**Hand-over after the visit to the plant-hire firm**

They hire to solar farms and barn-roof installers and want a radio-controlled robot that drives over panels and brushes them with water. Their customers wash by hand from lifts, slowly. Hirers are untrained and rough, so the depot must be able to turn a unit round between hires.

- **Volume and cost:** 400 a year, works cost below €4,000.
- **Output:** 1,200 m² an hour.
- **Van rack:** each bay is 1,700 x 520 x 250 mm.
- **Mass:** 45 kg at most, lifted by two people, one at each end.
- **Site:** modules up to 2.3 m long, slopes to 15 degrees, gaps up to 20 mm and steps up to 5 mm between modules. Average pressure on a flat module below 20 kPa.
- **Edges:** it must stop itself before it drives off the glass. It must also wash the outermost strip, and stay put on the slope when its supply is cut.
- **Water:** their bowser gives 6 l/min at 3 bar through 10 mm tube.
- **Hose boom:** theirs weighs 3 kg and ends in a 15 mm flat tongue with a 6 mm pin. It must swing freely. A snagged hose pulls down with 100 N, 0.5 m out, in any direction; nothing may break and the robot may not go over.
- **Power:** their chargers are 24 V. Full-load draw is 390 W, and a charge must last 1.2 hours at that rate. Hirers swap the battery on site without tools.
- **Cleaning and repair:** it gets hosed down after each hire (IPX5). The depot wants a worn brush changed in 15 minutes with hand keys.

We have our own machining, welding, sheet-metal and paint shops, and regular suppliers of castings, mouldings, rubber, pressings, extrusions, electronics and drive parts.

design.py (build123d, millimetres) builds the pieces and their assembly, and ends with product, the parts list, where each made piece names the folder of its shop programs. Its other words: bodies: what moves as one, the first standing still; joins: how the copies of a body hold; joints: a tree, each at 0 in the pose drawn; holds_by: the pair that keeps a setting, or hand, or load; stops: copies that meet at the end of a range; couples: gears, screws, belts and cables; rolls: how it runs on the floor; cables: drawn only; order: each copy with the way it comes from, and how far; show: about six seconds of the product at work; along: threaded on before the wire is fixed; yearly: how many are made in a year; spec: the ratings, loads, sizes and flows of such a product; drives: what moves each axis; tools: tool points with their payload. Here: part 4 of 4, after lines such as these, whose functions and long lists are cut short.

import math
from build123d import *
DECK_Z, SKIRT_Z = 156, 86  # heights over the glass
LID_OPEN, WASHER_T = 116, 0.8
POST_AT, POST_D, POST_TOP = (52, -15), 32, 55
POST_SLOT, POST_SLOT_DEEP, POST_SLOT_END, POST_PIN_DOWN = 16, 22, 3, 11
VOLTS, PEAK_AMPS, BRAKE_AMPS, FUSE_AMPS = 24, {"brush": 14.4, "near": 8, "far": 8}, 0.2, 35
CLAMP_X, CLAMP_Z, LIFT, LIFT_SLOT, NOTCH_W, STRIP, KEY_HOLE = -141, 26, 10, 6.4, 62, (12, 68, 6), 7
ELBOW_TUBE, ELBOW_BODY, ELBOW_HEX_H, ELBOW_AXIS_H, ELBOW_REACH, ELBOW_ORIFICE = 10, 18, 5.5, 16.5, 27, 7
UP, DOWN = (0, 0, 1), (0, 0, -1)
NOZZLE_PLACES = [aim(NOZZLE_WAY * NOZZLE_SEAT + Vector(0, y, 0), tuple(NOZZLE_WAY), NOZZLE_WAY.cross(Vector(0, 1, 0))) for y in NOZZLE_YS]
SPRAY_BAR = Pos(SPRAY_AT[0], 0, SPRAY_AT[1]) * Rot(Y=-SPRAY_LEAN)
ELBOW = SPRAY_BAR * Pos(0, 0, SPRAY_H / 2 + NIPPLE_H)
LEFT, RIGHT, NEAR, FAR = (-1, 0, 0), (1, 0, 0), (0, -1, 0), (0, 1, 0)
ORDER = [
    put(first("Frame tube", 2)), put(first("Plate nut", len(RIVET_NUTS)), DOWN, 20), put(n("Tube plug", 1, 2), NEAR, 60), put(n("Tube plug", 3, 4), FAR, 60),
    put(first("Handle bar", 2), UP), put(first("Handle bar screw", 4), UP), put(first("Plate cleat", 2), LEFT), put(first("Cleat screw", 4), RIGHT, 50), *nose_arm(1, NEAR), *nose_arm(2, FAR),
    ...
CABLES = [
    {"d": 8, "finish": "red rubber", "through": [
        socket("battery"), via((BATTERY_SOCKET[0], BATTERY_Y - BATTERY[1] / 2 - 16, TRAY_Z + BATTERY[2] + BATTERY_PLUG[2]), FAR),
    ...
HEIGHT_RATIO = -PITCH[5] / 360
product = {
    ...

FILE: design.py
    "rolls": {"along": list(LEFT), "wheels": [["near track", "Track wheel-1"], ["far track", "Track wheel-3"]]},  # the wheels roll on the tracks, and these on the glass
    "tools": [{"on": "Post-1", "at": [*POST_AT, DECK_Z + POST_TOP - POST_PIN_DOWN], "payload_kg": 3}],  # the hose boom and its hose, which aren't drawn
    "cables": CABLES,
    "order": ORDER,
    "show": [
        {"move": {"near height screw": LIFT / HEIGHT_RATIO, "power button": 2.5}, "seconds": 0.5},
        {"move": {"near height screw": 0, "brush": 720}, "seconds": 0.8},
        {"move": {"roll": 600, "brush": 4320, "post": 120}, "seconds": 2.2, "steady": True},
        {"move": {"roll": 0, "brush": 7920, "post": 0}, "seconds": 2.2, "steady": True},
        {"move": {"latch": 90, "power button": 0}, "seconds": 0.4},
        {"move": {"hatch": LID_OPEN}, "seconds": 0.9},
    ],
    "spec": {
        "grams": 35000,
        "volts": VOLTS, "watts": 390, "run_hours": 1.2,  # drawn from the battery with all three motors at their rating
        "loads": [{"on": "Post-1", "newtons": 100, "way": list(DOWN), "at": list(Vector(*POST_AT, DECK_Z + POST_TOP - POST_PIN_DOWN) + Vector(boom) * 500)}
                  for boom in (FAR, RIGHT, LEFT)],  # a snagged hose on the boom: aside, trailing and ahead
        "flows": [{"of": "water", "bar": 3, "bore": 1, "in": list((ELBOW * Pos(ELBOW_REACH - 12, 0, ELBOW_AXIS_H)).position),
                   "out": list((SPRAY_BAR * place * Pos(0, 0, 2)).position)} for place in (NOZZLE_PLACES[0], NOZZLE_PLACES[-1])],
    },
}
